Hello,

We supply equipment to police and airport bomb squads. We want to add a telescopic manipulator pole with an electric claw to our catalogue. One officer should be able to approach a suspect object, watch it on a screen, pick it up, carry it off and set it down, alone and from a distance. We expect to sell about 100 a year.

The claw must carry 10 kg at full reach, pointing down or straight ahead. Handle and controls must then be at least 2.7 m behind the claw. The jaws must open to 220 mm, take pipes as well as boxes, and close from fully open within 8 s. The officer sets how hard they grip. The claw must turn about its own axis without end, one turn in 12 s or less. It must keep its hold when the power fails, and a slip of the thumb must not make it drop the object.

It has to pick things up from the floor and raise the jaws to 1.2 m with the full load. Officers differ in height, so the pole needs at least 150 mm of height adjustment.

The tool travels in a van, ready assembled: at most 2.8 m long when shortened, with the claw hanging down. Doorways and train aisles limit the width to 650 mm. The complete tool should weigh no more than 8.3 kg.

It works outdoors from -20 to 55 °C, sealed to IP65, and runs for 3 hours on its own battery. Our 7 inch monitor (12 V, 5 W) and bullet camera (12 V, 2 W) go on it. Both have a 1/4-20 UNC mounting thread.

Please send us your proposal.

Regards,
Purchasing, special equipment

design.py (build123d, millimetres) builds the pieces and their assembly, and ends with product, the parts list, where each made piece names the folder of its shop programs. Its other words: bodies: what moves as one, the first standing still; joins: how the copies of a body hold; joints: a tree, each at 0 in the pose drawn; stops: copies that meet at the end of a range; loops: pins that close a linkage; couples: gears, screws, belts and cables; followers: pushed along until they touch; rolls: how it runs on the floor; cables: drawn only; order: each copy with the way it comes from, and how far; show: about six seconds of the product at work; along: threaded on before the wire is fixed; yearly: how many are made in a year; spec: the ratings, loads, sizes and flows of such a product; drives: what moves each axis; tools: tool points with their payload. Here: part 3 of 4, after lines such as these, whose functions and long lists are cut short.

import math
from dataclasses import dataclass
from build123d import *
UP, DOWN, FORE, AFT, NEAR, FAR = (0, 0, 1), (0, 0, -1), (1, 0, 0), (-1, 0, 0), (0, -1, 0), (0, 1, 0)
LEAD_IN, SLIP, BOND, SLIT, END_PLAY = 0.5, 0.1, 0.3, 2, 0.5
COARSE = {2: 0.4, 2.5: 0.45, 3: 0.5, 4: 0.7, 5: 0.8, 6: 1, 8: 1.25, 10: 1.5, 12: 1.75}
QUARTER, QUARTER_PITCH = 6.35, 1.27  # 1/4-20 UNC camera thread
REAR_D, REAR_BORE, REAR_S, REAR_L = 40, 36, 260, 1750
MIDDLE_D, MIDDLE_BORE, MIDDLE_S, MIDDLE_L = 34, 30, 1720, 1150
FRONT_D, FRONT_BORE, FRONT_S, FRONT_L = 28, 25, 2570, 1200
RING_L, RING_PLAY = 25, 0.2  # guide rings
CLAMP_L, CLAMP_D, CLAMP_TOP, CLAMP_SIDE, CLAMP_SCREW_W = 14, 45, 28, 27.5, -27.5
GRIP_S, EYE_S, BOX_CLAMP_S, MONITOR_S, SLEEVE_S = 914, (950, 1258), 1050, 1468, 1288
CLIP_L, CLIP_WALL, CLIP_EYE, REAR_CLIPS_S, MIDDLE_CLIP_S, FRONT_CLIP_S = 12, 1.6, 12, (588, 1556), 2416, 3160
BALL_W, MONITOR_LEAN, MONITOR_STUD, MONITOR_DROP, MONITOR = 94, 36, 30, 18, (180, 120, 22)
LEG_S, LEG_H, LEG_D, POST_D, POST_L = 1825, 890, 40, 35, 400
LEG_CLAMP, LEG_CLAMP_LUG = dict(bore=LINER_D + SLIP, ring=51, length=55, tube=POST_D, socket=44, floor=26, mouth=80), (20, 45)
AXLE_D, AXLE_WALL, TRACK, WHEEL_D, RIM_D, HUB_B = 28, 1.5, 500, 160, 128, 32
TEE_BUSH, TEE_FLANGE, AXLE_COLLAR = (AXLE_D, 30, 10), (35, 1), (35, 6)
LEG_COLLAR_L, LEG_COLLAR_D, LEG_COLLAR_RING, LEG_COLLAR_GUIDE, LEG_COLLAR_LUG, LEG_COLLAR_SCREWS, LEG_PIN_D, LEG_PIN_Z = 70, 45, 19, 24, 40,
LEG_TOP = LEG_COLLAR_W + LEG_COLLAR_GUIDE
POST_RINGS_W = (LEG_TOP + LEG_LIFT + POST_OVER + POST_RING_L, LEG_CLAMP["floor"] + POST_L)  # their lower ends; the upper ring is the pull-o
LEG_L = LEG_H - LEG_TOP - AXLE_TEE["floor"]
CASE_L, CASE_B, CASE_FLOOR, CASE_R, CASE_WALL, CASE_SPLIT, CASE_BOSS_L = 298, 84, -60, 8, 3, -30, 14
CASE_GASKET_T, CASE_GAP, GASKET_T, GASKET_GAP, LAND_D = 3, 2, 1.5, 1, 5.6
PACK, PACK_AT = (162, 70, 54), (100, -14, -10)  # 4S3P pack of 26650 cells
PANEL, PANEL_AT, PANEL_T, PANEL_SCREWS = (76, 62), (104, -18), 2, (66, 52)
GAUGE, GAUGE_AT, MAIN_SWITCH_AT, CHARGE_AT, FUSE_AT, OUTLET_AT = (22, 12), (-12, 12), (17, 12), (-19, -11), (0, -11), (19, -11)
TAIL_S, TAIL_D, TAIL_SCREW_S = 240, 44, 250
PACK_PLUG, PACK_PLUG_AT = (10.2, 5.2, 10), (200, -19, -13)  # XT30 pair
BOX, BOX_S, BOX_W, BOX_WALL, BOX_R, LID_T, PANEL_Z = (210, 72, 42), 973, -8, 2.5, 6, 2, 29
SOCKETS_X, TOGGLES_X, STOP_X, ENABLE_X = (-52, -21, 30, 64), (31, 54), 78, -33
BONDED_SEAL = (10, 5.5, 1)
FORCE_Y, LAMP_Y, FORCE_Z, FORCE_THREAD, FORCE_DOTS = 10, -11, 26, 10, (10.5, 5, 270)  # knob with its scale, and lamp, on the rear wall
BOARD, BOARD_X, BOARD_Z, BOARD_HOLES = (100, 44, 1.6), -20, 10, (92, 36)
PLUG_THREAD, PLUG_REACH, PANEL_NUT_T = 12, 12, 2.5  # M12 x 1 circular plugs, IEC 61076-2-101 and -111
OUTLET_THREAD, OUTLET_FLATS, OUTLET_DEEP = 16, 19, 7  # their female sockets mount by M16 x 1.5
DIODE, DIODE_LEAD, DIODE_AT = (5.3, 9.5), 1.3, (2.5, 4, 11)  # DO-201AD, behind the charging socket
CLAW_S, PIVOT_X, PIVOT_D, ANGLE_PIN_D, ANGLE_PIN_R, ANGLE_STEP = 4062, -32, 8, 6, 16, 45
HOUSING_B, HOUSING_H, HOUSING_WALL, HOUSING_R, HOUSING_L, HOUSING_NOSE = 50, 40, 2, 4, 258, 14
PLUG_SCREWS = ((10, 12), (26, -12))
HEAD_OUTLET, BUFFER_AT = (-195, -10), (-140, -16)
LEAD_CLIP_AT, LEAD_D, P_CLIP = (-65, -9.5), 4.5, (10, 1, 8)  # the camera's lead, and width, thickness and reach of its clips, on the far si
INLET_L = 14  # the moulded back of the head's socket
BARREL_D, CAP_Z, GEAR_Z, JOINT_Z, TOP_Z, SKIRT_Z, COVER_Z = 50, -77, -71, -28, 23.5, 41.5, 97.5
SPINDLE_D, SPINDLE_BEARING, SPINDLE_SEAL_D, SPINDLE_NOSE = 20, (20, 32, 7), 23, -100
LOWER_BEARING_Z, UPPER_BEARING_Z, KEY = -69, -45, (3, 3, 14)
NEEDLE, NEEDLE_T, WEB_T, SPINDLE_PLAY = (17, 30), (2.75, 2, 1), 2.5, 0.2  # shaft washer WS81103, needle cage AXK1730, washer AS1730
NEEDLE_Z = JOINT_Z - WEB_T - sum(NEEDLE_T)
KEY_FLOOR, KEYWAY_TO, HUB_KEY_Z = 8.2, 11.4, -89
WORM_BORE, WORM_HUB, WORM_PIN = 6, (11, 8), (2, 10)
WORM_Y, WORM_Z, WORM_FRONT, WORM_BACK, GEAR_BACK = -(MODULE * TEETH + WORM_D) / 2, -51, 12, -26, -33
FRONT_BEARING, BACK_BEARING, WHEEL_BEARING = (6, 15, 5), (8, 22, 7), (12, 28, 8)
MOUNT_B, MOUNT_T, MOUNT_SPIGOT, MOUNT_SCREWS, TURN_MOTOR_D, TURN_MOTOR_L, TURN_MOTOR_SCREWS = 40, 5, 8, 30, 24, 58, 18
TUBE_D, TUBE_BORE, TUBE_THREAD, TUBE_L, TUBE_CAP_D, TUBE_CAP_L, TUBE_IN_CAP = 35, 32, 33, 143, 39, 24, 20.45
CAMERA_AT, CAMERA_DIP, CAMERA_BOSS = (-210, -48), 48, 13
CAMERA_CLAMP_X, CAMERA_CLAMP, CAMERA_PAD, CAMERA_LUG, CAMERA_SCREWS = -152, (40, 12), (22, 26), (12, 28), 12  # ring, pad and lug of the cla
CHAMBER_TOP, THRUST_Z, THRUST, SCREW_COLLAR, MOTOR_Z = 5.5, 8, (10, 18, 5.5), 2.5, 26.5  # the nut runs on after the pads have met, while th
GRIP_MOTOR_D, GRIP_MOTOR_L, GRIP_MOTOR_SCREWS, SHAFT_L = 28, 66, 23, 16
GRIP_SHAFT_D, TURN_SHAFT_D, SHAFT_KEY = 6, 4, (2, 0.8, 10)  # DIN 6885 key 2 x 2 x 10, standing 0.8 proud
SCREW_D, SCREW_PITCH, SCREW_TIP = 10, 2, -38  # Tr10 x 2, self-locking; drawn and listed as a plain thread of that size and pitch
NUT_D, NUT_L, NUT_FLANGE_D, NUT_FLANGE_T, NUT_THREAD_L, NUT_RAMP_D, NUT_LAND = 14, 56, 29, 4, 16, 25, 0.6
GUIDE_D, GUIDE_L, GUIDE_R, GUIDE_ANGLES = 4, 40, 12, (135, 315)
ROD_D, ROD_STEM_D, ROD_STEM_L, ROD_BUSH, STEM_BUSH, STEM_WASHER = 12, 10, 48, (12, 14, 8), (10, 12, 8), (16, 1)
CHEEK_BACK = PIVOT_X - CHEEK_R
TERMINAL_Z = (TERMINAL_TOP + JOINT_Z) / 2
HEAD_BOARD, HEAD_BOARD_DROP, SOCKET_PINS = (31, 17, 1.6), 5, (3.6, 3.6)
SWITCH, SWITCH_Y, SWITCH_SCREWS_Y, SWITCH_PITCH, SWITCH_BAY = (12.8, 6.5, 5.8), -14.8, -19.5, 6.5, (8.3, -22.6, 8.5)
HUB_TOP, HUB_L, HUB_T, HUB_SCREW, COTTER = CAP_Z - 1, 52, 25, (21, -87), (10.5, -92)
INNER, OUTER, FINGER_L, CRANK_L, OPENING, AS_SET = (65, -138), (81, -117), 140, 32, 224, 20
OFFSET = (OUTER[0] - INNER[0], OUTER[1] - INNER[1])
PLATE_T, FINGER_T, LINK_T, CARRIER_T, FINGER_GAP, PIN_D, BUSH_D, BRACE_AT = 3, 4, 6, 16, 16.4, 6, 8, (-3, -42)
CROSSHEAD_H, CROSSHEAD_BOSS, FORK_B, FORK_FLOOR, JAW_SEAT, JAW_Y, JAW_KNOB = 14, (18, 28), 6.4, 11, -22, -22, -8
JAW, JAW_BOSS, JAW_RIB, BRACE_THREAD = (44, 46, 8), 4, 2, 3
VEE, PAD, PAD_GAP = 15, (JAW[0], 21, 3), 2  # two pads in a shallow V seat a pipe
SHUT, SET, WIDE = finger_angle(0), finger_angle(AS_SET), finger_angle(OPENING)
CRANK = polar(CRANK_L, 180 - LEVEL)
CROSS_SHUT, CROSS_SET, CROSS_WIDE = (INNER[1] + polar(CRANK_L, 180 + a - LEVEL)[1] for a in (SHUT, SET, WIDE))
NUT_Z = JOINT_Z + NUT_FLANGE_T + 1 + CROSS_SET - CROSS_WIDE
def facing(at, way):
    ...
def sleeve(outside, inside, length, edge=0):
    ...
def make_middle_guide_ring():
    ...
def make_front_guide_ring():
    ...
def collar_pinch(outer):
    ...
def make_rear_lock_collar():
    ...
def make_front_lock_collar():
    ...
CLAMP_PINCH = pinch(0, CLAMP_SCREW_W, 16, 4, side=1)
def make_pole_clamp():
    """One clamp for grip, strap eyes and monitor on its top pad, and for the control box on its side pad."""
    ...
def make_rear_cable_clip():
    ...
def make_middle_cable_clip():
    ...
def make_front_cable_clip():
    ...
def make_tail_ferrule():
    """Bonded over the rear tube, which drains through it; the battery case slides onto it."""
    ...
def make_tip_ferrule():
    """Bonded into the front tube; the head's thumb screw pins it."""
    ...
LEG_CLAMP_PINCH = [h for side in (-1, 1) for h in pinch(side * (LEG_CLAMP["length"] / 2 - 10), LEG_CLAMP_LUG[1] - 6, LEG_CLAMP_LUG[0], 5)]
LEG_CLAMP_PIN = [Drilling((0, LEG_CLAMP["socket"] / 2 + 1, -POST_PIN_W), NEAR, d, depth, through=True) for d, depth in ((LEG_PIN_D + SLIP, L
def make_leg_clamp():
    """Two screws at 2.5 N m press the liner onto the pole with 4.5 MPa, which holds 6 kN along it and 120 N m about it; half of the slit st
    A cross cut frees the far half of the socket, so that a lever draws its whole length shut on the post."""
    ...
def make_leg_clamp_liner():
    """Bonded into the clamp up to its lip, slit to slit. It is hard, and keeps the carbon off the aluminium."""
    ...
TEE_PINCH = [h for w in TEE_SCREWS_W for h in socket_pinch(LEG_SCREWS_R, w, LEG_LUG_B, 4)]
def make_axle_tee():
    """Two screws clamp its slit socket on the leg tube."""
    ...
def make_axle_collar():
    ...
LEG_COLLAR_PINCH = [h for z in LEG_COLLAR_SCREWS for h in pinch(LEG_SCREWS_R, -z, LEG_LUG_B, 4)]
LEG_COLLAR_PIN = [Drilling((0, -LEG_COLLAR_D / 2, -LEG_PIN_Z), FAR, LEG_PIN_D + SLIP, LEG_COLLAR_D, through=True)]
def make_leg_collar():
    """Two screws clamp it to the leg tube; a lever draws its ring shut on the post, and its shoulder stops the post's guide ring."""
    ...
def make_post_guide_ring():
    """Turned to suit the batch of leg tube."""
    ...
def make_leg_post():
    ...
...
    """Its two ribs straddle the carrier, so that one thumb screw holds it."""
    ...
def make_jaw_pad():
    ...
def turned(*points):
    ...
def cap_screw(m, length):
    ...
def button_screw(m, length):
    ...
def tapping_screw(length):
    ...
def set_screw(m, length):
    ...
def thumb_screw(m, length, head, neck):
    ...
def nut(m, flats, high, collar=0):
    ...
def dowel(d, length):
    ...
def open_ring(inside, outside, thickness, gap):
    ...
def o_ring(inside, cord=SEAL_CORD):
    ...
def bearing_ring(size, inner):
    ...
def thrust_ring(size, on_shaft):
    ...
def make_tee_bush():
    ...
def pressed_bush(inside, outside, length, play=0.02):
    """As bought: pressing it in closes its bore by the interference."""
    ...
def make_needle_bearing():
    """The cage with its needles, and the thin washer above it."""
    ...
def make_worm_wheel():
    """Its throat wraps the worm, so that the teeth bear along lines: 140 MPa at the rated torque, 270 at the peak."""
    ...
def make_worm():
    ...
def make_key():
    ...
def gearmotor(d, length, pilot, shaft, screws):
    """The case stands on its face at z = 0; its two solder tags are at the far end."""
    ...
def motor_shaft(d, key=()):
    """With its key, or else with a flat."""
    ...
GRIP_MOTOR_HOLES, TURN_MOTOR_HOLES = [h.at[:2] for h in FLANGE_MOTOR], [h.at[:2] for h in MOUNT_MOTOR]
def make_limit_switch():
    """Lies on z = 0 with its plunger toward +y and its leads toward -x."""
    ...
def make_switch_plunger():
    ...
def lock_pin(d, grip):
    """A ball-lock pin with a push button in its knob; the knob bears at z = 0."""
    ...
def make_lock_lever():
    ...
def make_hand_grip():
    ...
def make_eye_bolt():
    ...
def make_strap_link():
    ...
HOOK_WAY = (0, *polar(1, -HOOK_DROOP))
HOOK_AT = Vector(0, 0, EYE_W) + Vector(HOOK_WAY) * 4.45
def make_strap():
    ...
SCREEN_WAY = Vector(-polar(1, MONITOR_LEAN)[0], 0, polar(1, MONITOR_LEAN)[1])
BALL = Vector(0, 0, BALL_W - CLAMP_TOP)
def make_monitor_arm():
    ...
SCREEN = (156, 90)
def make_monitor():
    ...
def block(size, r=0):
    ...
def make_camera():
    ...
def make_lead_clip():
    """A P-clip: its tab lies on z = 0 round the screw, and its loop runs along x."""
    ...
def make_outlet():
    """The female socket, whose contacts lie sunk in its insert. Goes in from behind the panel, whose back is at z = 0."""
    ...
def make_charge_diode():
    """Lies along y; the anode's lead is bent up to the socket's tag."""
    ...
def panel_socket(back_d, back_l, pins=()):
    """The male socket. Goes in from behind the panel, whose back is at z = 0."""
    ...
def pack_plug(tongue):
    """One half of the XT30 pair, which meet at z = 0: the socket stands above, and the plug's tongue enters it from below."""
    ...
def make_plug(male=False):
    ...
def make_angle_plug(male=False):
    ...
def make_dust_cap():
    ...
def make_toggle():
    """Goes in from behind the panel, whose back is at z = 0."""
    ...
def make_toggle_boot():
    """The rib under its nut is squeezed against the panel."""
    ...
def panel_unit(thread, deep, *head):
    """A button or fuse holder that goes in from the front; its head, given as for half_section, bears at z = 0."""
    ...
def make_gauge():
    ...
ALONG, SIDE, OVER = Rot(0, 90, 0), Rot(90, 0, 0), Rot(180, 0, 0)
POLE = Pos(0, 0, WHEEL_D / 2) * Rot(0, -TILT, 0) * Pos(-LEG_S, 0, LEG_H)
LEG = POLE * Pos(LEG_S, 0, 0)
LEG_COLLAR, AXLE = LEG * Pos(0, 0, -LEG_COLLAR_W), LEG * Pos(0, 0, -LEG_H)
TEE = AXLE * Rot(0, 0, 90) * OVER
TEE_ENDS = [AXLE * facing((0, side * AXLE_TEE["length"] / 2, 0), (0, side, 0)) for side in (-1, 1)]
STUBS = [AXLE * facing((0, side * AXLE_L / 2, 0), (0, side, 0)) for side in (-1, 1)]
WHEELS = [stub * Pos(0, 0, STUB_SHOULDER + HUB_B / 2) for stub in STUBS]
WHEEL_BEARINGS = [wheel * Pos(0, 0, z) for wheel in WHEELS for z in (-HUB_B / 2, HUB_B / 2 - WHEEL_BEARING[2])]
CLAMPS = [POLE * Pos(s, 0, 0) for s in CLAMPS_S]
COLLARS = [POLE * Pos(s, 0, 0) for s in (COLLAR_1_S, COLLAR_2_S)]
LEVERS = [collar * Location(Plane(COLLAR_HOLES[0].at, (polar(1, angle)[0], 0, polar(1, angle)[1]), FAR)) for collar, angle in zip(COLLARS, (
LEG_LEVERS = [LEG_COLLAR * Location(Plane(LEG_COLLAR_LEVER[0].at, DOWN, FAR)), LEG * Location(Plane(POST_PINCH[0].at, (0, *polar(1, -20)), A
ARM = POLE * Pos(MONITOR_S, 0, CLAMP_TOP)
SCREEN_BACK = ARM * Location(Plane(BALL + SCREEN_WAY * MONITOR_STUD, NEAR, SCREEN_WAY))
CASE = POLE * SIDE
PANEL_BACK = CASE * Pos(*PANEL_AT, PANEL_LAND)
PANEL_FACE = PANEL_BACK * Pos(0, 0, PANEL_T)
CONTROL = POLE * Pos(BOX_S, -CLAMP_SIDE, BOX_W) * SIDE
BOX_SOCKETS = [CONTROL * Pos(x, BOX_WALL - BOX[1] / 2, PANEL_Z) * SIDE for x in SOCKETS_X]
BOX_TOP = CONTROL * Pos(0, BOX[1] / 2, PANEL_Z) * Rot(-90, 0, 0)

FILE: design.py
FORCE_KNOB, GRIP_LAMP = (CONTROL * facing((-BOX[0] / 2, y, FORCE_Z), AFT) for y in (FORCE_Y, LAMP_Y))
HEAD = POLE * Pos(CLAW_S, 0, 0)
HOUSING = HEAD * Pos(PIVOT_X, 0, 0)
SOCKET = HOUSING * Pos(-HOUSING_L, 0, 0)
HEAD_SOCKET = HOUSING * Pos(*HEAD_OUTLET, HOUSING_WALL - HOUSING_H / 2) * OVER
OUTLET_PLUG, HEAD_PLUG = PANEL_BACK * Pos(*OUTLET_AT, PLUG_REACH) * Rot(0, 0, -30), HEAD_SOCKET * Pos(0, 0, PLUG_REACH) * Rot(0, 0, 180)
CAMERA_RING, CAMERA_Y = HEAD * Pos(CAMERA_CLAMP_X, WORM_Y, WORM_Z), WORM_Y + CAMERA_PAD[1] + LID_T + CAMERA_BOSS
CAMERA = HEAD * Pos(CAMERA_AT[0], CAMERA_Y, CAMERA_AT[1]) * Rot(0, 90 + CAMERA_DIP, 0) * Rot(0, 0, 180)
LEAD_CLIPS = [frame * Location(Plane(spot, along, FAR)) for frame, spot, along in ((SOCKET, (PLUG_SCREWS[1][0], HOUSING_B / 2, PLUG_SCREWS[1][1]), FORE), (HOUSING, HOUSING_CLIP[0].at, FORE),
                                                                                   (CAMERA_RING, (0, CAMERA_PAD[1] + LID_T, CAMERA_SCREWS / 2), AFT))]
CHARGE_DIODE = PANEL_BACK * Pos(CHARGE_AT[0] + DIODE_AT[0], CHARGE_AT[1], -DIODE_AT[2])
PIVOT_PIN, ANGLE_PIN = HOUSING * HOUSING_PINS[0].place(), HOUSING * facing((-ANGLE_PIN_R, HOUSING_B / 2, 0), FAR)
WORM = HEAD * Pos(0, WORM_Y, WORM_Z) * ALONG
MOUNT = WORM * Pos(0, 0, GEAR_BACK)
TUBE = MOUNT * Pos(0, 0, -MOUNT_T)
GRIP_MOTOR, TURN_MOTOR = HEAD * Pos(0, 0, MOTOR_Z), TUBE * OVER
THRUSTS = [HEAD * Pos(0, 0, COLLAR_Z) * OVER, HEAD * Pos(0, 0, COLLAR_Z + SCREW_COLLAR)]
TERMINAL = HEAD * Location(Plane((CHEEK_BACK, 0, TERMINAL_Z), FAR, AFT))
TERMINAL_BOARD, DRIVE_PLUG = TERMINAL * Pos(0, 0, -HEAD_BOARD_DROP) * OVER, TERMINAL * Pos(0, 0, PLUG_REACH)
BOSS_TOP = HEAD * Pos(0, 0, CROSS_SET + CROSSHEAD_BOSS[1] / 2)
SWIVEL_AT = BOSS_TOP * Pos(0, 0, -CROSSHEAD_BOSS[1] - THRUST[2])
LIMIT = HEAD * Pos(0, SWITCH_Y, JOINT_Z)
CLAW = HEAD * Rot(0, 0, 90) * SIDE
HALVES = [CLAW, CLAW * Rot(0, 180, 0)]
FINGERS = [half * Pos(*INNER) * Rot(0, 0, SET) for half in HALVES]
LINKS = [half * Pos(*OUTER) * Rot(0, 0, SET) for half in HALVES]
CARRIERS = [finger * Pos(0, -FINGER_L) * Rot(0, 0, -SET) for finger in FINGERS]
JAWS = [carrier * Pos(JAW_SEAT, JAW_Y) * ALONG for carrier in CARRIERS]
PADS = [jaw * Pos(0, 0, -JAW[2]) * Rot(-side * VEE, 0, 0) * Pos(0, side * (PAD_GAP + PAD[1] / 2), -PAD[2]) for jaw in JAWS for side in (1, -1)]
FINGER_B, BASE_B, CLIP_DROP = FINGER_GAP + 2 * FINGER_T, HUB_T + 2 * PLATE_T, END_PLAY + 0.725
FINGER_PLATES = [finger * Pos(0, 0, z) for finger in FINGERS for z in (-FINGER_B / 2, FINGER_GAP / 2)]
BASE_PINS = [half * Pos(*p, BASE_B / 2) for half in HALVES for p in (INNER, OUTER)]
FINGER_PINS = [finger * Pos(*p, FINGER_B / 2) for finger in FINGERS for p in (CRANK, (0, -FINGER_L))]
CAPS_HANG = ((PANEL_FACE * Pos(OUTLET_AT[0] - 5, OUTLET_AT[1] - 10, 9), 50), (BOX_SOCKETS[1] * Pos(-9, 8, BOX_WALL), 92), (BOX_SOCKETS[2] * Pos(-9, 8, BOX_WALL), 30), (BOX_SOCKETS[3] * Pos(13, 11, BOX_WALL), 92))
HANGING_CAPS = [Pos(anchor.position - Vector(0, 0, drop)) for anchor, drop in CAPS_HANG]

if __name__ == "__main__":
    clamp, rear_clip, stub, spacer, centre, tyre = make_pole_clamp(), make_rear_cable_clip(), make_stub_axle(), make_wheel_spacer(), make_wheel_centre(), make_tyre()
    middle_ring, front_ring, lever, eye, hook = make_middle_guide_ring(), make_front_guide_ring(), make_lock_lever(), make_eye_bolt(), make_strap_link()
    outlet, plug, male_plug, dust_cap, toggle, boot, panel_nut = make_outlet(), make_plug(), make_plug(True), make_dust_cap(), make_toggle(), make_toggle_boot(), nut(PLUG_THREAD, 14, PANEL_NUT_T)
    outlet_nut, post_ring, lead_clip = nut(OUTLET_THREAD, OUTLET_FLATS, PANEL_NUT_T), make_post_guide_ring(), make_lead_clip()
    m4x16, m5x20, m3x8, m4x10, m3x10, m25x8 = cap_screw(4, 16), cap_screw(5, 20), button_screw(3, 8), button_screw(4, 10), button_screw(3, 10), button_screw(2.5, 8)
    claw_plate, finger_plate, link, brace, link_spacer = make_claw_plate(), make_finger_plate(), make_finger_link(), make_finger_brace(), make_link_spacer()
    base_pin, finger_pin, carrier, jaw, pad, e_clip = make_base_pin(), make_finger_pin(), make_jaw_carrier(), make_jaw(), make_jaw_pad(), open_ring(4, 9, 0.7, 3.4)
    jaw_screw, axle_collar, m4x14, leg_pin, key = thumb_screw(5, 22, 13, 3), make_axle_collar(), cap_screw(4, 14), lock_pin(LEG_PIN_D, LEG_COLLAR_D), make_key()
    assembly = Compound(children=[
        LEG * Pos(0, 0, -LEG_TOP - LEG_L) * make_leg_tube(),  # Leg tube-1
        LEG_COLLAR * make_leg_collar(),  # Leg collar-1
        *[LEG_COLLAR * h.place() * m4x14 for h in LEG_COLLAR_PINCH[::2]],  # Leg collar screw
        *[TEE * h.place() * m4x14 for h in TEE_PINCH[::2]],  # Tee screw
        *[place * leg_pin for place in (LEG_COLLAR * LEG_COLLAR_PIN[0].place(), LEG * LEG_CLAMP_PIN[0].place())],  # Leg pin
        TEE * make_axle_tee(),  # Axle tee-1
        *[place * make_tee_bush() for place in TEE_ENDS],  # Tee bush
        *[place * Pos(0, 0, TEE_FLANGE[1] + 0.2) * axle_collar for place in TEE_ENDS],  # Axle collar
        STUBS[0] * OVER * make_axle_tube(),  # Axle tube-1
        *[place * stub for place in STUBS],  # Stub axle
        *[place * centre for place in WHEELS],  # Wheel centre
        *[place * tyre for place in WHEELS],  # Tyre
        *[place * bearing_ring(WHEEL_BEARING, True) for place in WHEEL_BEARINGS],  # Wheel bearing inner
        *[place * bearing_ring(WHEEL_BEARING, False) for place in WHEEL_BEARINGS],  # Wheel bearing outer
        *[place * Pos(0, 0, WHEEL_BEARING[2] - HUB_B / 2) * spacer for place in WHEELS],  # Wheel spacer
        *[place * Pos(0, 0, HUB_B / 2) * nut(10, 16, 8.4, 3) for place in WHEELS],  # Wheel nut
        LEG * Pos(0, 0, -LEG_CLAMP["floor"] - POST_L) * make_leg_post(),  # Leg post-1
        *[LEG * Pos(0, 0, -w) * post_ring for w in POST_RINGS_W],  # Post guide ring
        LEG * make_leg_clamp(),  # Leg clamp-1
        LEG * Pos(-LEG_CLAMP["length"] / 2, 0, 0) * ALONG * make_leg_clamp_liner(),  # Leg clamp liner-1

        *[LEG * h.place() * m5x20 for h in LEG_CLAMP_PINCH[::2]],  # Leg clamp screw

        POLE * Pos(REAR_S, 0, 0) * ALONG * sleeve(REAR_D, REAR_BORE, REAR_L),  # Rear tube-1
        POLE * Pos(MIDDLE_S, 0, 0) * ALONG * sleeve(MIDDLE_D, MIDDLE_BORE, MIDDLE_L),  # Middle tube-1
        POLE * Pos(FRONT_S, 0, 0) * ALONG * sleeve(FRONT_D, FRONT_BORE, FRONT_L),  # Front tube-1
        *[POLE * Pos(s, 0, 0) * ALONG * middle_ring for s in (MIDDLE_S, REAR_S + REAR_L - RING_L, LEG_S - RING_L / 2)],  # Middle guide ring
        *[POLE * Pos(s, 0, 0) * ALONG * front_ring for s in (FRONT_S, MIDDLE_S + MIDDLE_L - RING_L)],  # Front guide ring
        COLLARS[0] * make_rear_lock_collar(),  # Rear lock collar-1
        COLLARS[1] * make_front_lock_collar(),  # Front lock collar-1
        *[place * h.place() * m4x14 for place, d in zip(COLLARS, (REAR_D, MIDDLE_D)) for h in collar_pinch(d)[::2]],  # Lock collar screw
        *[place * lever for place in LEVERS + LEG_LEVERS],  # Lock lever
        *[place * clamp for place in CLAMPS],  # Pole clamp
        *[place * CLAMP_PINCH[0].place() * m4x16 for place in CLAMPS],  # Clamp screw
        *[POLE * Pos(s, 0, 0) * rear_clip for s in REAR_CLIPS_S],  # Rear cable clip
        POLE * Pos(MIDDLE_CLIP_S, 0, 0) * make_middle_cable_clip(),  # Middle cable clip-1
        POLE * Pos(FRONT_CLIP_S, 0, 0) * make_front_cable_clip(),  # Front cable clip-1
        POLE * Pos(SLEEVE_S, 0, 0) * ALONG * sleeve(REAR_D + 4, REAR_D - 1, 70, 0.8),  # Grip sleeve-1
        POLE * Pos(GRIP_S, 0, CLAMP_TOP) * make_hand_grip(),  # Hand grip-1
        *[POLE * Pos(s, 0, CLAMP_TOP) * eye for s in EYE_S],  # Eye bolt
        *[POLE * Pos(s, 0, 0) * Location(Plane(HOOK_AT, HOOK_WAY, Vector(HOOK_WAY).cross(Vector(FORE)))) * hook for s in EYE_S],  # Strap link
        POLE * Pos(EYE_S[0], 0, 0) * make_strap(),  # Shoulder strap-1
        ARM * make_monitor_arm(),  # Monitor arm-1
        SCREEN_BACK * make_monitor(),  # Monitor-1
        SCREEN_BACK * Pos(0, 4 - MONITOR_DROP, MONITOR[2] - 2) * block((*SCREEN, 1)),  # Monitor screen-1

        POLE * Pos(TAIL_S, 0, 0) * ALONG * make_tail_ferrule(),  # Tail ferrule-1
        CASE * make_battery_case(),  # Battery case-1
        CASE * Pos(TAIL_SCREW_S, 0, TAIL_D / 2) * sleeve(*TAIL_SLEEVE),  # Tail sleeve-1
        CASE * Pos(TAIL_SCREW_S, 0, TAIL_D / 2 + TAIL_SLEEVE[2]) * cap_screw(6, 16),  # Tail screw-1
        CASE * Pos(*PACK_AT[:2], PACK_AT[2] - PACK[2] / 2) * block(PACK, 3),  # Battery pack-1
        CASE * Pos(*PACK_PLUG_AT) * pack_plug(False),  # Pack socket-1
        CASE * Pos(*PACK_PLUG_AT) * pack_plug(True),  # Pack plug-1
        CASE * Pos(*PACK_AT[:2], CASE_WALL - CASE_B / 2) * make_foam_pad(),  # Foam pad-1
        CASE * Pos(0, 0, CASE_SPLIT - CASE_GASKET_T) * make_battery_gasket(),  # Battery gasket-1
        CASE * make_battery_lid(),  # Battery lid-1
        *[CASE * h.place() * tapping_screw(13) for h in CASE_LID_HOLES],  # Battery lid screw
        PANEL_BACK * Pos(0, 0, -GASKET_GAP) * make_panel_gasket(),  # Panel gasket-1
        PANEL_BACK * make_battery_panel(),  # Battery panel-1
        *[PANEL_FACE * Pos(*p) * tapping_screw(9.5) for p in grid(PANEL_SCREWS)],  # Panel screw
        PANEL_FACE * Pos(*GAUGE_AT) * make_gauge(),  # Charge gauge-1
        PANEL_BACK * Pos(*MAIN_SWITCH_AT) * toggle,  # Main switch-1
        PANEL_FACE * Pos(*FUSE_AT) * panel_unit(PLUG_THREAD, 20, (14, 0), (14, 2), (11, 2), (11, 8, 1)),  # Fuse holder-1
        PANEL_BACK * Pos(*CHARGE_AT) * outlet,  # Charge socket-1
        CHARGE_DIODE * make_charge_diode(),  # Charge diode-1
        PANEL_BACK * Pos(*OUTLET_AT) * outlet,  # Supply outlet-1
        BOX_SOCKETS[0] * panel_socket(8, 7),  # Supply socket-1
        BOX_SOCKETS[1] * outlet,  # Motor socket-1
        *[place * outlet for place in BOX_SOCKETS[2:]],  # Video socket
        HEAD_SOCKET * panel_socket(12, INLET_L),  # Head inlet-1
        TERMINAL * panel_socket(8, HEAD_BOARD_DROP, grid(SOCKET_PINS)),  # Drive socket-1
        *[place * outlet_nut for place in (PANEL_FACE * Pos(*CHARGE_AT) * Rot(0, 0, 30), PANEL_FACE * Pos(*OUTLET_AT) * Rot(0, 0, 30), *(s * Pos(0, 0, BOX_WALL) for s in BOX_SOCKETS[1:]))],  # Outlet nut
        *[place * panel_nut for place in (BOX_SOCKETS[0] * Pos(0, 0, BOX_WALL), HEAD_SOCKET * Pos(0, 0, HOUSING_WALL))],  # Socket nut
        *[place * OVER * panel_nut for place in (PANEL_BACK * Pos(*FUSE_AT), BOX_TOP * Pos(ENABLE_X, 0, -BOX_WALL), GRIP_LAMP * Pos(0, 0, -BOX_WALL))],  # Socket nut
        TERMINAL * Pos(0, 0, LID_T) * panel_nut,  # Socket nut-6
        BOX_SOCKETS[0] * Pos(0, 0, PLUG_REACH) * plug,  # Supply plug-1
        BOX_SOCKETS[1] * Pos(0, 0, PLUG_REACH) * male_plug,  # Motor plug-1
        DRIVE_PLUG * plug,  # Drive plug-1
        *[place * Pos(0, 0, PLUG_REACH) * male_plug for place in BOX_SOCKETS[2:]],  # Video plug
        OUTLET_PLUG * make_angle_plug(True),  # Supply angle plug-1
        HEAD_PLUG * make_angle_plug(),  # Motor angle plug-1
        *[place * dust_cap for place in (PANEL_BACK * Pos(*CHARGE_AT, PLUG_REACH), *HANGING_CAPS)],  # Dust cap

        CONTROL * make_control_box(),  # Control box-1
        *[CONTROL * h.place() * sleeve(*BONDED_SEAL) for h in BOX_CLAMP_HOLES],  # Box screw seal
        *[CONTROL * h.place(BONDED_SEAL[2]) * button_screw(5, 10) for h in BOX_CLAMP_HOLES],  # Box screw
        CONTROL * Pos(BOARD_X, 0, BOARD_Z) * make_driver_board(),  # Driver board-1
        *[CONTROL * h.place(BOARD[2]) * button_screw(3, 6) for h in BOX_BOARD_HOLES],  # Board screw
        *[BOX_TOP * Pos(x, 0, -BOX_WALL) * toggle for x in TOGGLES_X],  # Toggle switch
        *[place * boot for place in (*(BOX_TOP * Pos(x, 0, 0) for x in TOGGLES_X), PANEL_FACE * Pos(*MAIN_SWITCH_AT))],  # Toggle boot
        BOX_TOP * Pos(STOP_X, 0, 0) * panel_unit(16, 26, (19, 0), (19, 3), (13, 3), (13, 6), (24, 6), (24, 12, 3)),  # Stop button-1
        BOX_TOP * Pos(STOP_X, 0, -BOX_WALL) * OVER * Rot(0, 0, 30) * nut(16, 19, 3),  # Stop button nut-1
        BOX_TOP * Pos(ENABLE_X, 0, 0) * panel_unit(PLUG_THREAD, 16, (15, 0), (15, 2, LEAD_IN), (9, 2), (9, 4, LEAD_IN)),  # Enable button-1
        FORCE_KNOB * panel_unit(FORCE_THREAD, 14, (16, 0), (16, 8, 1)),  # Force knob-1
        FORCE_KNOB * Pos(0, 0, -BOX_WALL) * OVER * nut(FORCE_THREAD, 12, PANEL_NUT_T),  # Force knob nut-1
        GRIP_LAMP * panel_unit(PLUG_THREAD, 16, (14, 0), (14, 1.5, LEAD_IN)),  # Grip lamp-1
        CONTROL * Pos(0, 0, BOX[2]) * make_control_gasket(),  # Control gasket-1
        CONTROL * Pos(0, 0, BOX[2] + GASKET_GAP) * make_control_lid(),  # Control lid-1
        *[CONTROL * h.place(LID_T) * m3x8 for h in BOX_LID_HOLES],  # Control lid screw

        POLE * Pos(FRONT_S + FRONT_L, 0, 0) * ALONG * make_tip_ferrule(),  # Tip ferrule-1
        SOCKET * make_head_socket(),  # Head socket-1
        *[SOCKET * h.place() * m4x16 for h in SOCKET_PINCH[::2]],  # Clamp screw
        HOUSING * make_head_housing(),  # Head housing-1
        *[SOCKET * facing((x, side * HOUSING_B / 2, z), (0, side, 0)) * m4x10 for side, (x, z) in ((-1, PLUG_SCREWS[0]), (-1, PLUG_SCREWS[1]), (1, PLUG_SCREWS[0]))],  # Housing screw, thread lock
        *[place * Pos(0, 0, P_CLIP[1]) * m4x10 for place in LEAD_CLIPS],  # Housing screw, thread lock
        CAMERA_RING * CAMERA_PAD_HOLES[0].place(LID_T) * m4x10,  # Housing screw, thread lock-7
        *[place * lead_clip for place in LEAD_CLIPS],  # Lead clip
        LEAD_CLIPS[1] * Pos(0, 0, -HOUSING_WALL) * OVER * nut(4, 7, 3.2, 1.8),  # Lead clip nut-1
        HOUSING * HOUSING_TOP[0].place() * thumb_screw(5, 16, 20, 9),  # Head thumb screw-1
        CAMERA_RING * make_camera_clamp(),  # Camera clamp-1
        CAMERA_RING * CAMERA_PINCH[0].place() * cap_screw(3, 12),  # Camera clamp screw-1
        CAMERA_RING * Pos(0, CAMERA_PAD[1] + LID_T, 0) * SIDE * make_camera_bracket(),  # Camera bracket-1
        CAMERA * make_camera(),  # Camera-1
        CAMERA * Pos(0, 0, 19) * turned((0, 0), (18, 0), (18, 1), (0, 1)),  # Camera window-1
        CAMERA * facing((0, CAMERA_BOSS + LID_T, 0), FAR) * thumb_screw(QUARTER, 8, 16, 2),  # Camera screw-1
        HOUSING * Pos(*BUFFER_AT, -HOUSING_H / 2) * turned((0, 0), (10, 0), (8.4, -12), (0, -12)),  # Buffer-1
        PIVOT_PIN * make_pivot_pin(),  # Pivot pin-1
        PIVOT_PIN * Pos(0, 0, -HOUSING_B - CLIP_DROP) * open_ring(6, 12, 0.7, 5.1),  # Pivot clip-1
        ANGLE_PIN * lock_pin(ANGLE_PIN_D, HOUSING_B),  # Angle pin-1

        HEAD * make_gear_housing(),  # Gear housing-1
        HEAD * make_bearing_cap(),  # Bearing cap-1
        HEAD * Pos(0, 0, CAP_SEAL_Z) * o_ring(SPINDLE_SEAL_D),  # Spindle seal-1
        *[HEAD * h.place() * cap_screw(3, 55) for h in CAP_HOLES],  # Tie screw
        *[HEAD * h.place(-5) * dowel(3, 10) for h in GEAR_DOWELS],  # Housing dowel
        HEAD * make_spindle(),  # Spindle-1
        *[HEAD * Pos(0, 0, z) * bearing_ring(SPINDLE_BEARING, True) for z in (LOWER_BEARING_Z, UPPER_BEARING_Z)],  # Spindle bearing inner
        *[HEAD * Pos(0, 0, z) * bearing_ring(SPINDLE_BEARING, False) for z in (LOWER_BEARING_Z, UPPER_BEARING_Z)],  # Spindle bearing outer
        HEAD * Pos(0, 0, NEEDLE_Z) * sleeve(NEEDLE[1] - 0.3, NEEDLE[0], NEEDLE_T[0]),  # Needle bearing shaft washer-1
        HEAD * Pos(0, 0, NEEDLE_Z) * make_needle_bearing(),  # Needle bearing-1
        *[HEAD * Rot(0, 0, angle) * Pos(KEY_FLOOR, 0, z) * key for angle, z in KEYS],  # Key
        HEAD * Pos(0, 0, WORM_Z) * make_worm_wheel(),  # Worm wheel-1
        HEAD * Pos(0, 0, RING_Z) * open_ring(RING_GROOVE[0], 23, 0.6, 1),  # Retaining ring-1
        HEAD * Pos(0, 0, ROD_SEAL_Z) * o_ring(ROD_D),  # Rod seal-1
        HEAD * Pos(0, 0, SPINDLE_NOSE) * pressed_bush(*ROD_BUSH),  # Rod bush-1
        WORM * make_worm_shaft(),  # Worm shaft-1
        WORM * make_worm(),  # Worm-1
        WORM * facing((-WORM_PIN[1] / 2, 0, WORM_PIN_Z), FORE) * dowel(*WORM_PIN),  # Worm pin-1
        MOUNT * Pos(0, 0, -0.8) * open_ring(WORM_GROOVE[0], 11.5, 0.8, 1),  # Worm ring-1
        WORM * Pos(0, 0, WORM_FRONT) * bearing_ring(FRONT_BEARING, True),  # Worm front bearing inner-1
        WORM * Pos(0, 0, WORM_FRONT) * bearing_ring(FRONT_BEARING, False),  # Worm front bearing outer-1
        MOUNT * bearing_ring(BACK_BEARING, True),  # Worm rear bearing inner-1
        MOUNT * bearing_ring(BACK_BEARING, False),  # Worm rear bearing outer-1
        WORM * WORM_SET_SCREW[0].place() * set_screw(3, 4),  # Worm set screw-1
        MOUNT * make_motor_mount(),  # Motor mount-1
        *[MOUNT * facing((*h.at[:2], -MOUNT_T), DOWN) * cap_screw(3, 10) for h in MOUNT_HOLES],  # Mount screw
        TURN_MOTOR * gearmotor(TURN_MOTOR_D, TURN_MOTOR_L, 10, TURN_SHAFT_D, TURN_MOTOR_HOLES),  # Rotation motor-1
        TURN_MOTOR * motor_shaft(TURN_SHAFT_D),  # Rotation motor shaft-1
        *[place * h.place() * m25x8 for place, holes in ((MOUNT, MOUNT_MOTOR), (HEAD, FLANGE_MOTOR)) for h in holes],  # Motor screw
        TUBE * make_motor_tube(),  # Motor tube-1
        TUBE * Pos(0, 0, (TUBE_IN_CAP - TUBE_CAP_DEEP) / 2 - TUBE_L) * o_ring(31, 2),  # Tube seal-1
        TUBE * Pos(0, 0, TUBE_IN_CAP - TUBE_L) * make_motor_tube_cap(),  # Motor tube cap-1
        LIMIT * make_limit_switch(),  # Limit switch-1
        LIMIT * facing((0, 0, SWITCH[2] / 2), FAR) * make_switch_plunger(),  # Limit switch plunger-1
        *[HEAD * h.place(SWITCH[2]) * cap_screw(2, 10) for h in GEAR_SWITCH],  # Switch screw
        HEAD * make_screw_housing(),  # Screw housing-1
        *[HEAD * Pos(*h.at[:2], JOINT_Z + 0.5) * dowel(GUIDE_D, GUIDE_L) for h in SCREW_GUIDES],  # Guide dowel
        TERMINAL * make_terminal_lid(),  # Terminal lid-1
        *[HEAD * h.place(LID_T) * m25x8 for h in TERMINAL_HOLES],  # Terminal lid screw
        TERMINAL_BOARD * make_head_board(),  # Head board-1
        *[place * thrust_ring(THRUST, True) for place in THRUSTS],  # Thrust bearing shaft washer
        *[place * thrust_ring(THRUST, False) for place in THRUSTS],  # Thrust bearing
        HEAD * make_lead_screw(),  # Lead screw-1
        HEAD * make_motor_flange(),  # Motor flange-1
        *[HEAD * h.place() * cap_screw(2.5, 16) for h in COVER_HOLES],  # Flange screw
        GRIP_MOTOR * gearmotor(GRIP_MOTOR_D, GRIP_MOTOR_L, 14, GRIP_SHAFT_D, GRIP_MOTOR_HOLES),  # Grip motor-1
        GRIP_MOTOR * motor_shaft(GRIP_SHAFT_D, SHAFT_KEY),  # Grip motor shaft-1
        HEAD * make_motor_cover(),  # Motor cover-1
        HEAD * Pos(0, 0, NUT_Z) * make_lead_nut(),  # Lead nut-1
        HEAD * Pos(0, 0, NUT_Z - NUT_L) * make_pull_rod(),  # Pull rod-1
        BOSS_TOP * sleeve(STEM_WASHER[0], ROD_STEM_D + SLIP, STEM_WASHER[1]),  # Thrust washer-1
        *[BOSS_TOP * Pos(0, 0, -drop) * pressed_bush(*STEM_BUSH, 0.04) for drop in (STEM_BUSH[2] + 0.3, CROSSHEAD_BOSS[1] - 0.3)],  # Stem bush
        SWIVEL_AT * thrust_ring(THRUST, True),  # Swivel bearing shaft washer-1
        SWIVEL_AT * thrust_ring(THRUST, False),  # Swivel bearing-1
        SWIVEL_AT * OVER * nut(10, 16, 8.4, 3),  # Rod nut-1

        CLAW * make_claw_hub(),  # Claw hub-1
        *[CLAW * Pos(0, 0, z) * claw_plate for z in (-BASE_B / 2, HUB_T / 2)],  # Claw plate
        *[half * h.place(PLATE_T) * m4x10 for half in HALVES for h in HUB_SCREWS],  # Claw plate screw
        CLAW * Pos(*COTTER, BASE_B / 2) * thumb_screw(5, 30, 13, 3),  # Claw thumb screw-1
        CLAW * Pos(0, CROSS_SET) * make_crosshead(),  # Crosshead-1
        *[place * finger_plate for place in FINGER_PLATES],  # Finger plate
        *[place * pressed_bush(PIN_D, BUSH_D, FINGER_T) for place in FINGER_PLATES],  # Finger bush
        *[place * Pos(*BRACE_AT, -FINGER_GAP / 2) * brace for place in FINGERS],  # Finger brace
        *[place * Pos(*BRACE_AT) * turn * Pos(0, 0, FINGER_B / 2) * m3x10 for place in FINGERS for turn in (OVER, Pos())],  # Brace screw
        *[place * Pos(0, 0, -LINK_T / 2) * link for place in LINKS],  # Finger link
        *[place * Pos(0, y, -LINK_T / 2) * pressed_bush(PIN_D, BUSH_D, LINK_T, 0.06) for place in LINKS for y in (0, -FINGER_L)],  # Link bush
        *[place * Pos(0, 0, z) * link_spacer for place in LINKS for z in (-HUB_T / 2, HUB_T / 2 - SPACER_L)],  # Link spacer
        *[place * carrier for place in CARRIERS],  # Jaw carrier
        *[place * Pos(0, 0, -CARRIER_T / 2) * pressed_bush(PIN_D, BUSH_D, CARRIER_T) for place in CARRIERS],  # Carrier bush
        *[place * Pos(*CRANK, -CARRIER_T / 2) * sleeve(BUSH_D, PIN_D + 0.02, CARRIER_T) for place in FINGERS],  # Crank roller
        *[place * Pos(*OFFSET, -CARRIER_T / 2) * dowel(PIN_D, CARRIER_T) for place in CARRIERS],  # Carrier dowel
        *[place * base_pin for place in BASE_PINS],  # Base pin
        *[place * finger_pin for place in FINGER_PINS],  # Finger pin
        *[place * Pos(0, 0, -grip - CLIP_DROP) * e_clip for places, grip in ((BASE_PINS, BASE_B), (FINGER_PINS, FINGER_B)) for place in places],  # Pin clip
        *[place * jaw for place in JAWS],  # Jaw
        *[place * pad for place in PADS],  # Jaw pad
        *[place * Pos(JAW_KNOB, JAW_Y) * ALONG * jaw_screw for place in CARRIERS],  # Jaw thumb screw
    ])


# ---------------------------------------------------------------- product


def at(frame, *point):
    return [round(v, 4) for v in (frame * Pos(*point)).position]


def way(frame, direction):
    return [round(v, 6) for v in (frame * Pos(*direction)).position - frame.position]


def c(*items):
    """Names of copies: a name alone is its first copy, (name, 2, 3) its second and third."""
    return [f"{item[0]}-{k}" if isinstance(item, tuple) else f"{item}-{k}" for item in items for k in (item[1:] if isinstance(item, tuple) else (1,))]


def every(name, count):
    return (name, *range(1, count + 1))


def thread(male, d, pitch, start, end):
    return {"male": male, "d": d, "pitch": pitch, "from": list(start) if isinstance(start, tuple) else [0, 0, start], "to": list(end) if isinstance(end, tuple) else [0, 0, end]}


def made(name, material, finish, **more):
    return {name: {"folder": name.lower().replace(" ", "_"), "material": material, "finish": finish, **more}}


def bought(name, what, finish=None, grams=None, *threads, **more):
    return {name: {"bought": what, **({"finish": finish} if finish else {}), **({"grams": grams} if grams else {}), **({"threads": list(threads)} if threads else {}), **more}}


def bearing(name, what):
    return bought(name + " inner", what) | bought(name + " outer", what)


def put(frame, direction, travel, *items, **more):
    return {"put": [item for item in items if item[0] == "@"] or c(*items), "from": way(frame, direction), "travel": travel, **more}


def group(name, *steps):
    return {"group": name, "steps": [{"put": c(steps[0])}, *steps[1:]]}


AL, AL_HARD, AL_SHEET, STAINLESS, BRONZE = "aluminium 6061-T6", "aluminium 7075-T6", "aluminium 5052-H32", "stainless steel 303", "phosphor bronze"
BLACK, GOLD, CARBON, PLASTIC, RUBBER, STEEL = "#1d1f24 anodised", "#b8922e anodised", "#26272d plastic", "#1f2126 plastic", "black rubber", "stainless steel"
PAINT, FLAKE, FOAM, HARD_COAT = "#1d1f24 paint", "black zinc flake", "#1d1f24 foam", "dark grey anodised"
GRIP_UNIT = "DC gear motor 28 mm, planetary 51:1, 12 V 20 W, 110 rpm, 1 N m rated, 2 N m peak, keyed shaft, EMC filter"
TURN_UNIT = "DC gear motor 24 mm, planetary 27:1, 12 V 6 W, 190 rpm, 0.14 N m rated, 0.55 N m peak, EMC filter"
WHEEL_UNIT, EYE_UNIT = "wheel 160 x 30, polyamide centre with solid rubber tyre", "sling eye M6 x 7 with a captive link"
MONITOR_UNIT, CAMERA_UNIT, LIMIT_UNIT = "video monitor 7 inch 12 V 5 W, IP65", "bullet camera with infrared lamp 12 V 2 W, IP67", "limit switch, long stroke for cams, 12.8 x 6.5 x 5.8, 1 NC, 5 A, opens at 0.8 of 1.7 mm"
NEEDLE_UNIT = "needle thrust bearing AXK1730 with washers WS81103 and AS1730, 17 x 30 x 5.75, C0 39 kN"
WHEEL_BEARING_UNIT = "ball bearing 6001-2RS, 12 x 28 x 8, sealed on both sides"
# Each kind of socket takes only its own plug. Camera and monitor share theirs, and its pins, so swapping them does no harm.
# Whichever half is live when a connection is open is female, with sunk contacts.
CHARGE_CODE, SUPPLY_CODE = "M12 x 1, A-coded, 4 poles, 4 A a pole, IP67", "M12 x 1, T-coded, 4 poles, 12 A a pole, IP67"

MOTOR_CODE, VIDEO_CODE = "M12 x 1, L-coded, 4 poles, 16 A a pole, IP67", "M12 x 1, B-coded, 5 poles, 4 A a pole, IP67"
PLUG_MALE, PLUG_FEMALE, STUD = thread(True, PLUG_THREAD, 1, 0, PLUG_REACH), thread(False, PLUG_THREAD, 1, 0, -6), thread(True, 6, 1, 0, -7)
OUTLET_THREADS, PLUG_SCREW = (thread(True, OUTLET_THREAD, 1.5, 0, PLUG_REACH), thread(False, PLUG_THREAD, 1, PLUG_REACH, PLUG_REACH - OUTLET_DEEP - 1)), thread(True, PLUG_THREAD, 1, 0, -OUTLET_DEEP)

# The set screw and all screws of drive and claw but the thumb screws go in with medium thread lock.
# Bought units have their outer sizes only: balls and needles of bearings and lock pins, the plugs on the boards, seals of panel parts and the coils of the retaining ring are left out
PIECES = (
    made("Leg tube", AL, BLACK) | made("Leg collar", AL, BLACK) | made("Axle tee", AL, BLACK) | made("Axle tube", AL, HARD_COAT) | made("Leg post", AL, BLACK) | made("Leg clamp", AL, BLACK)
    | made("Stub axle", AL_HARD, "aluminium", threads=[thread(True, 10, 1.5, *STUB_THREAD)]) | made("Wheel spacer", AL, "aluminium") | made("Axle collar", AL, BLACK)
    | made("Leg clamp liner", "phenolic laminate", PLASTIC) | made("Post guide ring", "phenolic laminate", "brown plastic")
    | made("Middle guide ring", "phenolic laminate", "brown plastic") | made("Front guide ring", "phenolic laminate", "brown plastic")
    | made("Rear lock collar", AL, BLACK) | made("Front lock collar", AL, BLACK) | made("Pole clamp", AL, BLACK) | made("Tail ferrule", AL, BLACK) | made("Tip ferrule", AL, BLACK)
    | made("Rear cable clip", "PA12", PLASTIC, flexible=True) | made("Middle cable clip", "PA12", PLASTIC, flexible=True) | made("Front cable clip", "PA12", PLASTIC, flexible=True)
    | made("Battery case", "PA12", PLASTIC) | made("Battery lid", "PA12", PLASTIC) | made("Battery gasket", "foam", FOAM) | made("Panel gasket", "foam", FOAM) | made("Foam pad", "foam", FOAM) | made("Battery panel", AL_SHEET, BLACK)
    | made("Control box", AL, BLACK) | made("Control lid", AL_SHEET, BLACK) | made("Control gasket", "foam", FOAM) | made("Driver board", "FR4", "green plastic")
    | made("Head socket", AL, BLACK) | made("Head housing", AL, BLACK) | made("Camera clamp", AL, BLACK) | made("Camera bracket", AL_SHEET, BLACK) | made("Pivot pin", STAINLESS, STEEL)
    | made("Gear housing", AL, BLACK) | made("Screw housing", AL, BLACK) | made("Bearing cap", AL, BLACK) | made("Spindle", AL_HARD, HARD_COAT) | made("Worm shaft", "alloy steel 42CrMo4", "steel")
    | made("Terminal lid", AL_SHEET, BLACK) | made("Head board", "FR4", "green plastic")
    | made("Motor mount", AL, BLACK, threads=[thread(True, TUBE_THREAD, 1, -MOUNT_T - 2, -MOUNT_T - MOUNT_SPIGOT)])
    | made("Motor tube", AL, BLACK, threads=[thread(False, TUBE_THREAD, 1, 0, -MOUNT_SPIGOT - 1), thread(True, TUBE_D, 1, -TUBE_L, TUBE_IN_CAP + 2 - TUBE_L)])
    | made("Motor tube cap", AL, BLACK, threads=[thread(False, TUBE_D, 1, 0, 3 - TUBE_CAP_DEEP)])
    | made("Motor flange", AL, BLACK) | made("Motor cover", AL, BLACK)
    | made("Lead screw", STAINLESS, STEEL, threads=[thread(True, SCREW_D, SCREW_PITCH, SCREW_TIP, SCREW_RELIEF_Z)])
    | made("Lead nut", BRONZE, "bronze", threads=[thread(False, SCREW_D, SCREW_PITCH, 0, -NUT_THREAD_L), thread(False, ROD_THREAD, ROD_PITCH, -NUT_L, NUT_SOCKET_Z)])
    | made("Pull rod", "stainless steel 420", STEEL, threads=[thread(True, ROD_THREAD, ROD_PITCH, ROD_THREAD_L, 2), thread(True, ROD_STEM_D, COARSE[ROD_STEM_D], ROD_END, ROD_PLAIN)])
    | made("Claw hub", AL_HARD, BLACK) | made("Claw plate", AL_HARD, BLACK) | made("Crosshead", AL_HARD, BLACK) | made("Finger plate", AL_HARD, GOLD) | made("Finger link", AL_HARD, GOLD)
    | made("Finger brace", AL, GOLD) | made("Link spacer", AL, BLACK) | made("Base pin", STAINLESS, STEEL) | made("Finger pin", STAINLESS, STEEL)
    | made("Jaw carrier", AL_HARD, BLACK) | made("Jaw", AL_HARD, BLACK) | made("Jaw pad", "rubber CR", RUBBER)

    | bought("Rear tube", "carbon fibre tube 40 x 36 x 1750, roll-wrapped, 120 GPa lengthwise, outside ground to h9", CARBON, 645, material="carbon fibre")
    | bought("Middle tube", "carbon fibre tube 34 x 30 x 1150, roll-wrapped, 120 GPa lengthwise, outside ground to h9", CARBON, 360, material="carbon fibre")
    | bought("Front tube", "carbon fibre tube 28 x 25 x 1200, roll-wrapped, 120 GPa lengthwise, outside ground to h9", CARBON, 235, material="carbon fibre")
    | bought("Wheel centre", WHEEL_UNIT, "#e4e4e2 plastic", 135, material="PA6") | bought("Tyre", WHEEL_UNIT, RUBBER, 200, material="rubber")
    | bought("Wheel bearing inner", WHEEL_BEARING_UNIT, "steel", 6) | bought("Wheel bearing outer", WHEEL_BEARING_UNIT, "steel", 16)
    | bearing("Spindle bearing", "BEARING 6804") | bearing("Worm front bearing", "BEARING 696") | bearing("Worm rear bearing", "BEARING 608")
    | bought("Worm wheel", "worm wheel, throated, module 1, 32 teeth, right hand, CuSn12, bore 20 with keyway, centre distance 23", "bronze", 57, material=BRONZE)
    | bought("Worm", "worm, module 1, one start, right hand, case-hardened and ground, bore 6 with pin hole", "steel", 21, material="case-hardening steel 16MnCr5")
    | bought("Worm pin", "ISO2338 2x10") | bought("Worm ring", "retaining ring DIN 471 8 x 0.8", "steel", 0.2, flexible=True)
    | bought("Needle bearing", NEEDLE_UNIT, "steel", 9) | bought("Needle bearing shaft washer", NEEDLE_UNIT, "steel", 10)
    | bought("Rod bush", "wrapped bronze bush 12 x 14 x 8, PTFE-lined", "bronze", 2.6, material=BRONZE) | bought("Stem bush", "wrapped bronze bush 10 x 12 x 8, PTFE-lined", "bronze", 2.2, material=BRONZE)
    | bought("Thrust bearing", "thrust ball bearing F10-18M", "steel", 3.5) | bought("Thrust bearing shaft washer", "thrust ball bearing F10-18M", "steel", 2)
    | bought("Swivel bearing", "stainless thrust ball bearing F10-18M", STEEL, 3.5) | bought("Swivel bearing shaft washer", "stainless thrust ball bearing F10-18M", STEEL, 2)
    | bought("Tee bush", "flanged plain bush 28 x 30 x 10", "grey plastic", 1.5, material="acetal (POM)") | bought("Thrust washer", "bronze thrust washer 10 x 16 x 1", "bronze", 1, material=BRONZE)
    | bought("Finger bush", "wrapped bronze bush 6 x 8 x 4, PTFE-lined", "bronze", 0.7, material=BRONZE) | bought("Link bush", "plain bush 6 x 8 x 6", "grey plastic", 0.2, material="acetal (POM)")
    | bought("Carrier bush", "plain bush 6 x 8 x 16", "grey plastic", 0.5, material="acetal (POM)") | bought("Crank roller", "bronze bush 6 x 8 x 16", "bronze", 3, material=BRONZE)
    | bought("Grip motor", GRIP_UNIT, "steel", 180, *(thread(False, 2.5, 0.45, (*p, 0), (*p, 6.5)) for p in GRIP_MOTOR_HOLES)) | bought("Grip motor shaft", GRIP_UNIT, "steel", 5)
    | bought("Rotation motor", TURN_UNIT, "steel", 110, *(thread(False, 2.5, 0.45, (*p, 0), (*p, 6.5)) for p in TURN_MOTOR_HOLES)) | bought("Rotation motor shaft", TURN_UNIT, "steel", 2)
    | bought("Limit switch", LIMIT_UNIT, PLASTIC, 0.5) | bought("Limit switch plunger", LIMIT_UNIT, "red plastic", 0.05)
    | bought("Battery pack", "LiFePO4 battery pack 12.8 V 9 Ah, with protection board and thermistor", "blue plastic", 990)
    | bought("Pack plug", "XT30 plug, keyed, 2 poles, 15 A, shrouded contacts", "yellow plastic", 1) | bought("Pack socket", "XT30 socket, keyed, 2 poles, 15 A", "yellow plastic", 1)
    | bought("Charge gauge", "battery gauge module 12 V 0.1 W, panel type, sealed front", "#30365a plastic", 6) | bought("Fuse holder", "panel fuse holder 5 x 20 with fuse 10 A, IP67", PLASTIC, 6, thread(True, PLUG_THREAD, 1, 0, -9))
    | bought("Main switch", "toggle switch on-off 12 V 10 A", STEEL, 6, thread(True, 6, 0.75, 0, 7)) | bought("Toggle switch", "toggle switch (on)-off-(on), spring-centred", STEEL, 6, thread(True, 6, 0.75, 0, 7))
    | bought("Toggle boot", "toggle sealing boot with nut M6 x 0.75", "#55585f rubber", 2, thread(False, 6, 0.75, 0, 4), material="rubber")
    | bought("Stop button", "emergency stop button 16 mm, 1 NC, 12 V 10 A, IP65", "#5a1512 plastic", 18, thread(True, 16, 1, 0, -9)) | bought("Stop button nut", "panel nut M16 x 1", STEEL, 3, thread(False, 16, 1, 0, 3))
    | bought("Enable button", "push button 12 mm, 1 NO, IP65", PLASTIC, 6, thread(True, PLUG_THREAD, 1, 0, -9))
    | bought("Force knob", "knob potentiometer 16 mm, 10k linear, IP67", PLASTIC, 5, thread(True, FORCE_THREAD, 0.75, 0, -9)) | bought("Force knob nut", "panel nut M10 x 0.75", STEEL, 1, thread(False, FORCE_THREAD, 0.75, 0, PANEL_NUT_T))
    | bought("Grip lamp", "LED indicator 12 mm, 5 V 0.05 W, IP67", "green plastic", 4, thread(True, PLUG_THREAD, 1, 0, -9))
    | bought("Charge socket", "female panel socket " + CHARGE_CODE, STEEL, 10, *OUTLET_THREADS) | bought("Charge diode", "Schottky diode SB540, 5 A 40 V, DO-201AD, with sleeved leads", PLASTIC, 1.1)
    | bought("Supply outlet", "female panel socket " + SUPPLY_CODE, STEEL, 10, *OUTLET_THREADS) | bought("Supply socket", "male panel socket " + SUPPLY_CODE, STEEL, 7, PLUG_MALE)
    | bought("Motor socket", "female panel socket " + MOTOR_CODE, STEEL, 10, *OUTLET_THREADS) | bought("Video socket", "female panel socket " + VIDEO_CODE, STEEL, 10, *OUTLET_THREADS)
    | bought("Head inlet", "male panel socket " + MOTOR_CODE + ", its back moulded onto a coiled lead", STEEL, 9, PLUG_MALE) | bought("Drive socket", "male panel socket with board pins " + MOTOR_CODE, STEEL, 7, PLUG_MALE)
    | bought("Supply angle plug", "male angled plug " + SUPPLY_CODE, STEEL, 14, PLUG_SCREW) | bought("Supply plug", "female plug " + SUPPLY_CODE, STEEL, 12, PLUG_FEMALE)
    | bought("Motor plug", "male plug " + MOTOR_CODE, STEEL, 12, PLUG_SCREW) | bought("Motor angle plug", "female angled plug " + MOTOR_CODE, STEEL, 14, PLUG_FEMALE)
    | bought("Drive plug", "female plug " + MOTOR_CODE, STEEL, 12, PLUG_FEMALE) | bought("Video plug", "male plug " + VIDEO_CODE, STEEL, 12, PLUG_SCREW)
    | bought("Socket nut", "panel nut M12 x 1", STEEL, 1.5, thread(False, PLUG_THREAD, 1, 0, PANEL_NUT_T)) | bought("Outlet nut", "panel nut M16 x 1.5", STEEL, 2.2, thread(False, OUTLET_THREAD, 1.5, 0, PANEL_NUT_T))
    | bought("Dust cap", "screw-in dust cap M12 x 1 on a chain", STEEL, 4, PLUG_SCREW)
    | bought("Monitor", MONITOR_UNIT, PLASTIC, 260, thread(False, QUARTER, QUARTER_PITCH, 0, 8)) | bought("Monitor screen", MONITOR_UNIT, "#3c4450 plastic", 30)
    | bought("Monitor arm", "ball-head monitor arm, M6 to 1/4-20", PAINT, 45, STUD, thread(True, QUARTER, QUARTER_PITCH, *(tuple(BALL + SCREEN_WAY * (MONITOR_STUD + k)) for k in (0, 6))))
    | bought("Camera", CAMERA_UNIT, PAINT, 40, thread(False, QUARTER, QUARTER_PITCH, (0, CAMERA_BOSS, 0), (0, CAMERA_BOSS - 7, 0))) | bought("Camera window", CAMERA_UNIT, "clear", 1)
    | bought("Camera screw", "knurled camera screw 1/4-20 x 8", STEEL, 8, thread(True, QUARTER, QUARTER_PITCH, 0, -8))
    | bought("Shoulder strap", "webbing shoulder strap 32 mm with length adjuster", "#1c1b22 fabric", 50, material="fabric") | bought("Strap link", EYE_UNIT, PAINT, 5) | bought("Eye bolt", EYE_UNIT, PAINT, 10, STUD)
    | bought("Hand grip", "cylindrical handle 23 x 107 with M6 stud", PLASTIC, 45, STUD) | bought("Grip sleeve", "rubber grip sleeve 39 x 44 x 70", RUBBER, 10, material="rubber")
    | bought("Lead clip", "P-clip 4.5 for M4, stainless band with black coating", PAINT, 1.5, material="stainless steel 304") | bought("Lead clip nut", "ISO10511 M4", STEEL) | bought("Camera clamp screw", "ISO4762 M3x12", FLAKE)
    | bought("Lock lever", "adjustable clamping lever 63, M6 x 20", PAINT, 32, thread(True, 6, 1, 0, -20))
    | bought("Leg pin", "ball-lock pin 8 x 45", PAINT, 32, material="stainless steel 304") | bought("Angle pin", "ball-lock pin 6 x 50", STEEL, 22, material="stainless steel 304")
    | bought("Head thumb screw", "knurled thumb screw M5 x 16", PAINT, 14, thread(True, 5, 0.8, 0, -16)) | bought("Claw thumb screw", "knurled thumb screw M5 x 30, plain shank, threaded 10", STEEL, 10, thread(True, 5, 0.8, -20, -30))
    | bought("Jaw thumb screw", "knurled thumb screw M5 x 22", STEEL, 9, thread(True, 5, 0.8, 0, -22))
    | bought("Tail sleeve", "spacer sleeve 6.2 x 9 x 6", STEEL, 1.6, material="stainless steel 304") | bought("Key", "parallel key DIN 6885 A 3 x 3 x 14", "steel", 1) | bought("Retaining ring", "spiral retaining ring 20 x 0.6", "steel", 0.6, flexible=True)
    | bought("Spindle seal", "ORING 23x1.5") | bought("Rod seal", "ORING 12x1.5") | bought("Tube seal", "ORING 31x2") | bought("Buffer", "FOOT 10x12")
    | bought("Pin clip", "DIN6799 4", STEEL) | bought("Pivot clip", "DIN6799 6", STEEL) | bought("Housing dowel", "ISO2338 3x10") | bought("Guide dowel", "hardened dowel pin ISO 8734 4 x 40", "steel", 4) | bought("Carrier dowel", "ISO2338 6x16", STEEL)
    | bought("Wheel nut", "ISO7040 M10", FLAKE) | bought("Rod nut", "ISO7040 M10", STEEL) | bought("Worm set screw", "ISO4026 M3x4") | bought("Lock collar screw", "ISO4762 M4x14", FLAKE)
    | bought("Leg collar screw", "ISO4762 M4x14", FLAKE) | bought("Tee screw", "ISO4762 M4x14", FLAKE) | bought("Leg clamp screw", "ISO4762 M5x20", FLAKE) | bought("Clamp screw", "ISO4762 M4x16", FLAKE) | bought("Tail screw", "ISO4762 M6x16", FLAKE)
    | bought("Tie screw", "ISO4762 M3x55", STEEL) | bought("Mount screw", "ISO4762 M3x10", FLAKE) | bought("Flange screw", "ISO4762 M2.5x16", STEEL) | bought("Switch screw", "ISO4762 M2x10")
    | bought("Box screw seal", "bonded seal M5, stainless ring with nitrile lip, 5.5 x 10 x 1", STEEL, 0.4) | bought("Box screw", "ISO7380 M5x10", STEEL) | bought("Board screw", "ISO7380 M3x6") | bought("Control lid screw", "ISO7380 M3x8", STEEL) | bought("Housing screw, thread lock", "ISO7380 M4x10", FLAKE)
    | bought("Claw plate screw", "ISO7380 M4x10", STEEL) | bought("Brace screw", "ISO7380 M3x10", STEEL) | bought("Motor screw", "ISO7380 M2.5x8")
    | bought("Battery lid screw", "TAPPING 2.9x13", STEEL) | bought("Panel screw", "TAPPING 2.9x9.5", STEEL) | bought("Terminal lid screw", "ISO7380 M2.5x8", STEEL)
)

BODIES = {
    "axle": c("Axle tube"),
    "leg": c("Leg tube", "Axle tee", every("Tee bush", 2), every("Tee screw", 2), "Leg collar", every("Leg collar screw", 2), ("Lock lever", 3)),
    "near wheel": c("Wheel centre", "Tyre", ("Wheel bearing outer", 1, 2)),
    "far wheel": c(("Wheel centre", 2), ("Tyre", 2), ("Wheel bearing outer", 3, 4)),
    "leg pin": c("Leg pin"),
    "post": c("Leg post", every("Post guide ring", 2)),
    "post pin": c(("Leg pin", 2)),
    "pole": c("Rear tube", "Leg clamp", "Leg clamp liner", every("Leg clamp screw", 2), "Rear lock collar", every("Lock collar screw", 2), ("Lock lever", 1, 4), every("Pole clamp", 5), every("Clamp screw", 5), every("Rear cable clip", 2), "Grip sleeve", "Hand grip",
              every("Eye bolt", 2), every("Strap link", 2), "Shoulder strap", "Monitor arm", "Monitor", "Monitor screen", "Tail ferrule", "Battery case", "Tail sleeve", "Tail screw", "Panel gasket", "Battery pack", "Foam pad", "Battery gasket",
              "Battery lid", every("Battery lid screw", 8), "Battery panel", every("Panel screw", 4), "Charge gauge", "Main switch", "Fuse holder", "Pack socket", "Pack plug", every("Outlet nut", 5), ("Socket nut", 1, 3, 4, 5),
              "Charge socket", "Charge diode", "Supply outlet", "Supply socket", "Motor socket", every("Video socket", 2), "Supply plug", "Motor plug", every("Video plug", 2), "Supply angle plug", "Force knob", "Force knob nut", "Grip lamp",
              every("Dust cap", 5), "Control box", every("Box screw seal", 2), every("Box screw", 2), "Driver board", every("Board screw", 4), every("Toggle switch", 2), every("Toggle boot", 3), "Stop button",
              "Stop button nut", "Enable button", "Control gasket", "Control lid", every("Control lid screw", 6)),
    "middle tube": c("Middle tube", every("Middle guide ring", 3), "Front lock collar", ("Lock collar screw", 3, 4), ("Lock lever", 2)),
    "middle clip": c("Middle cable clip"),
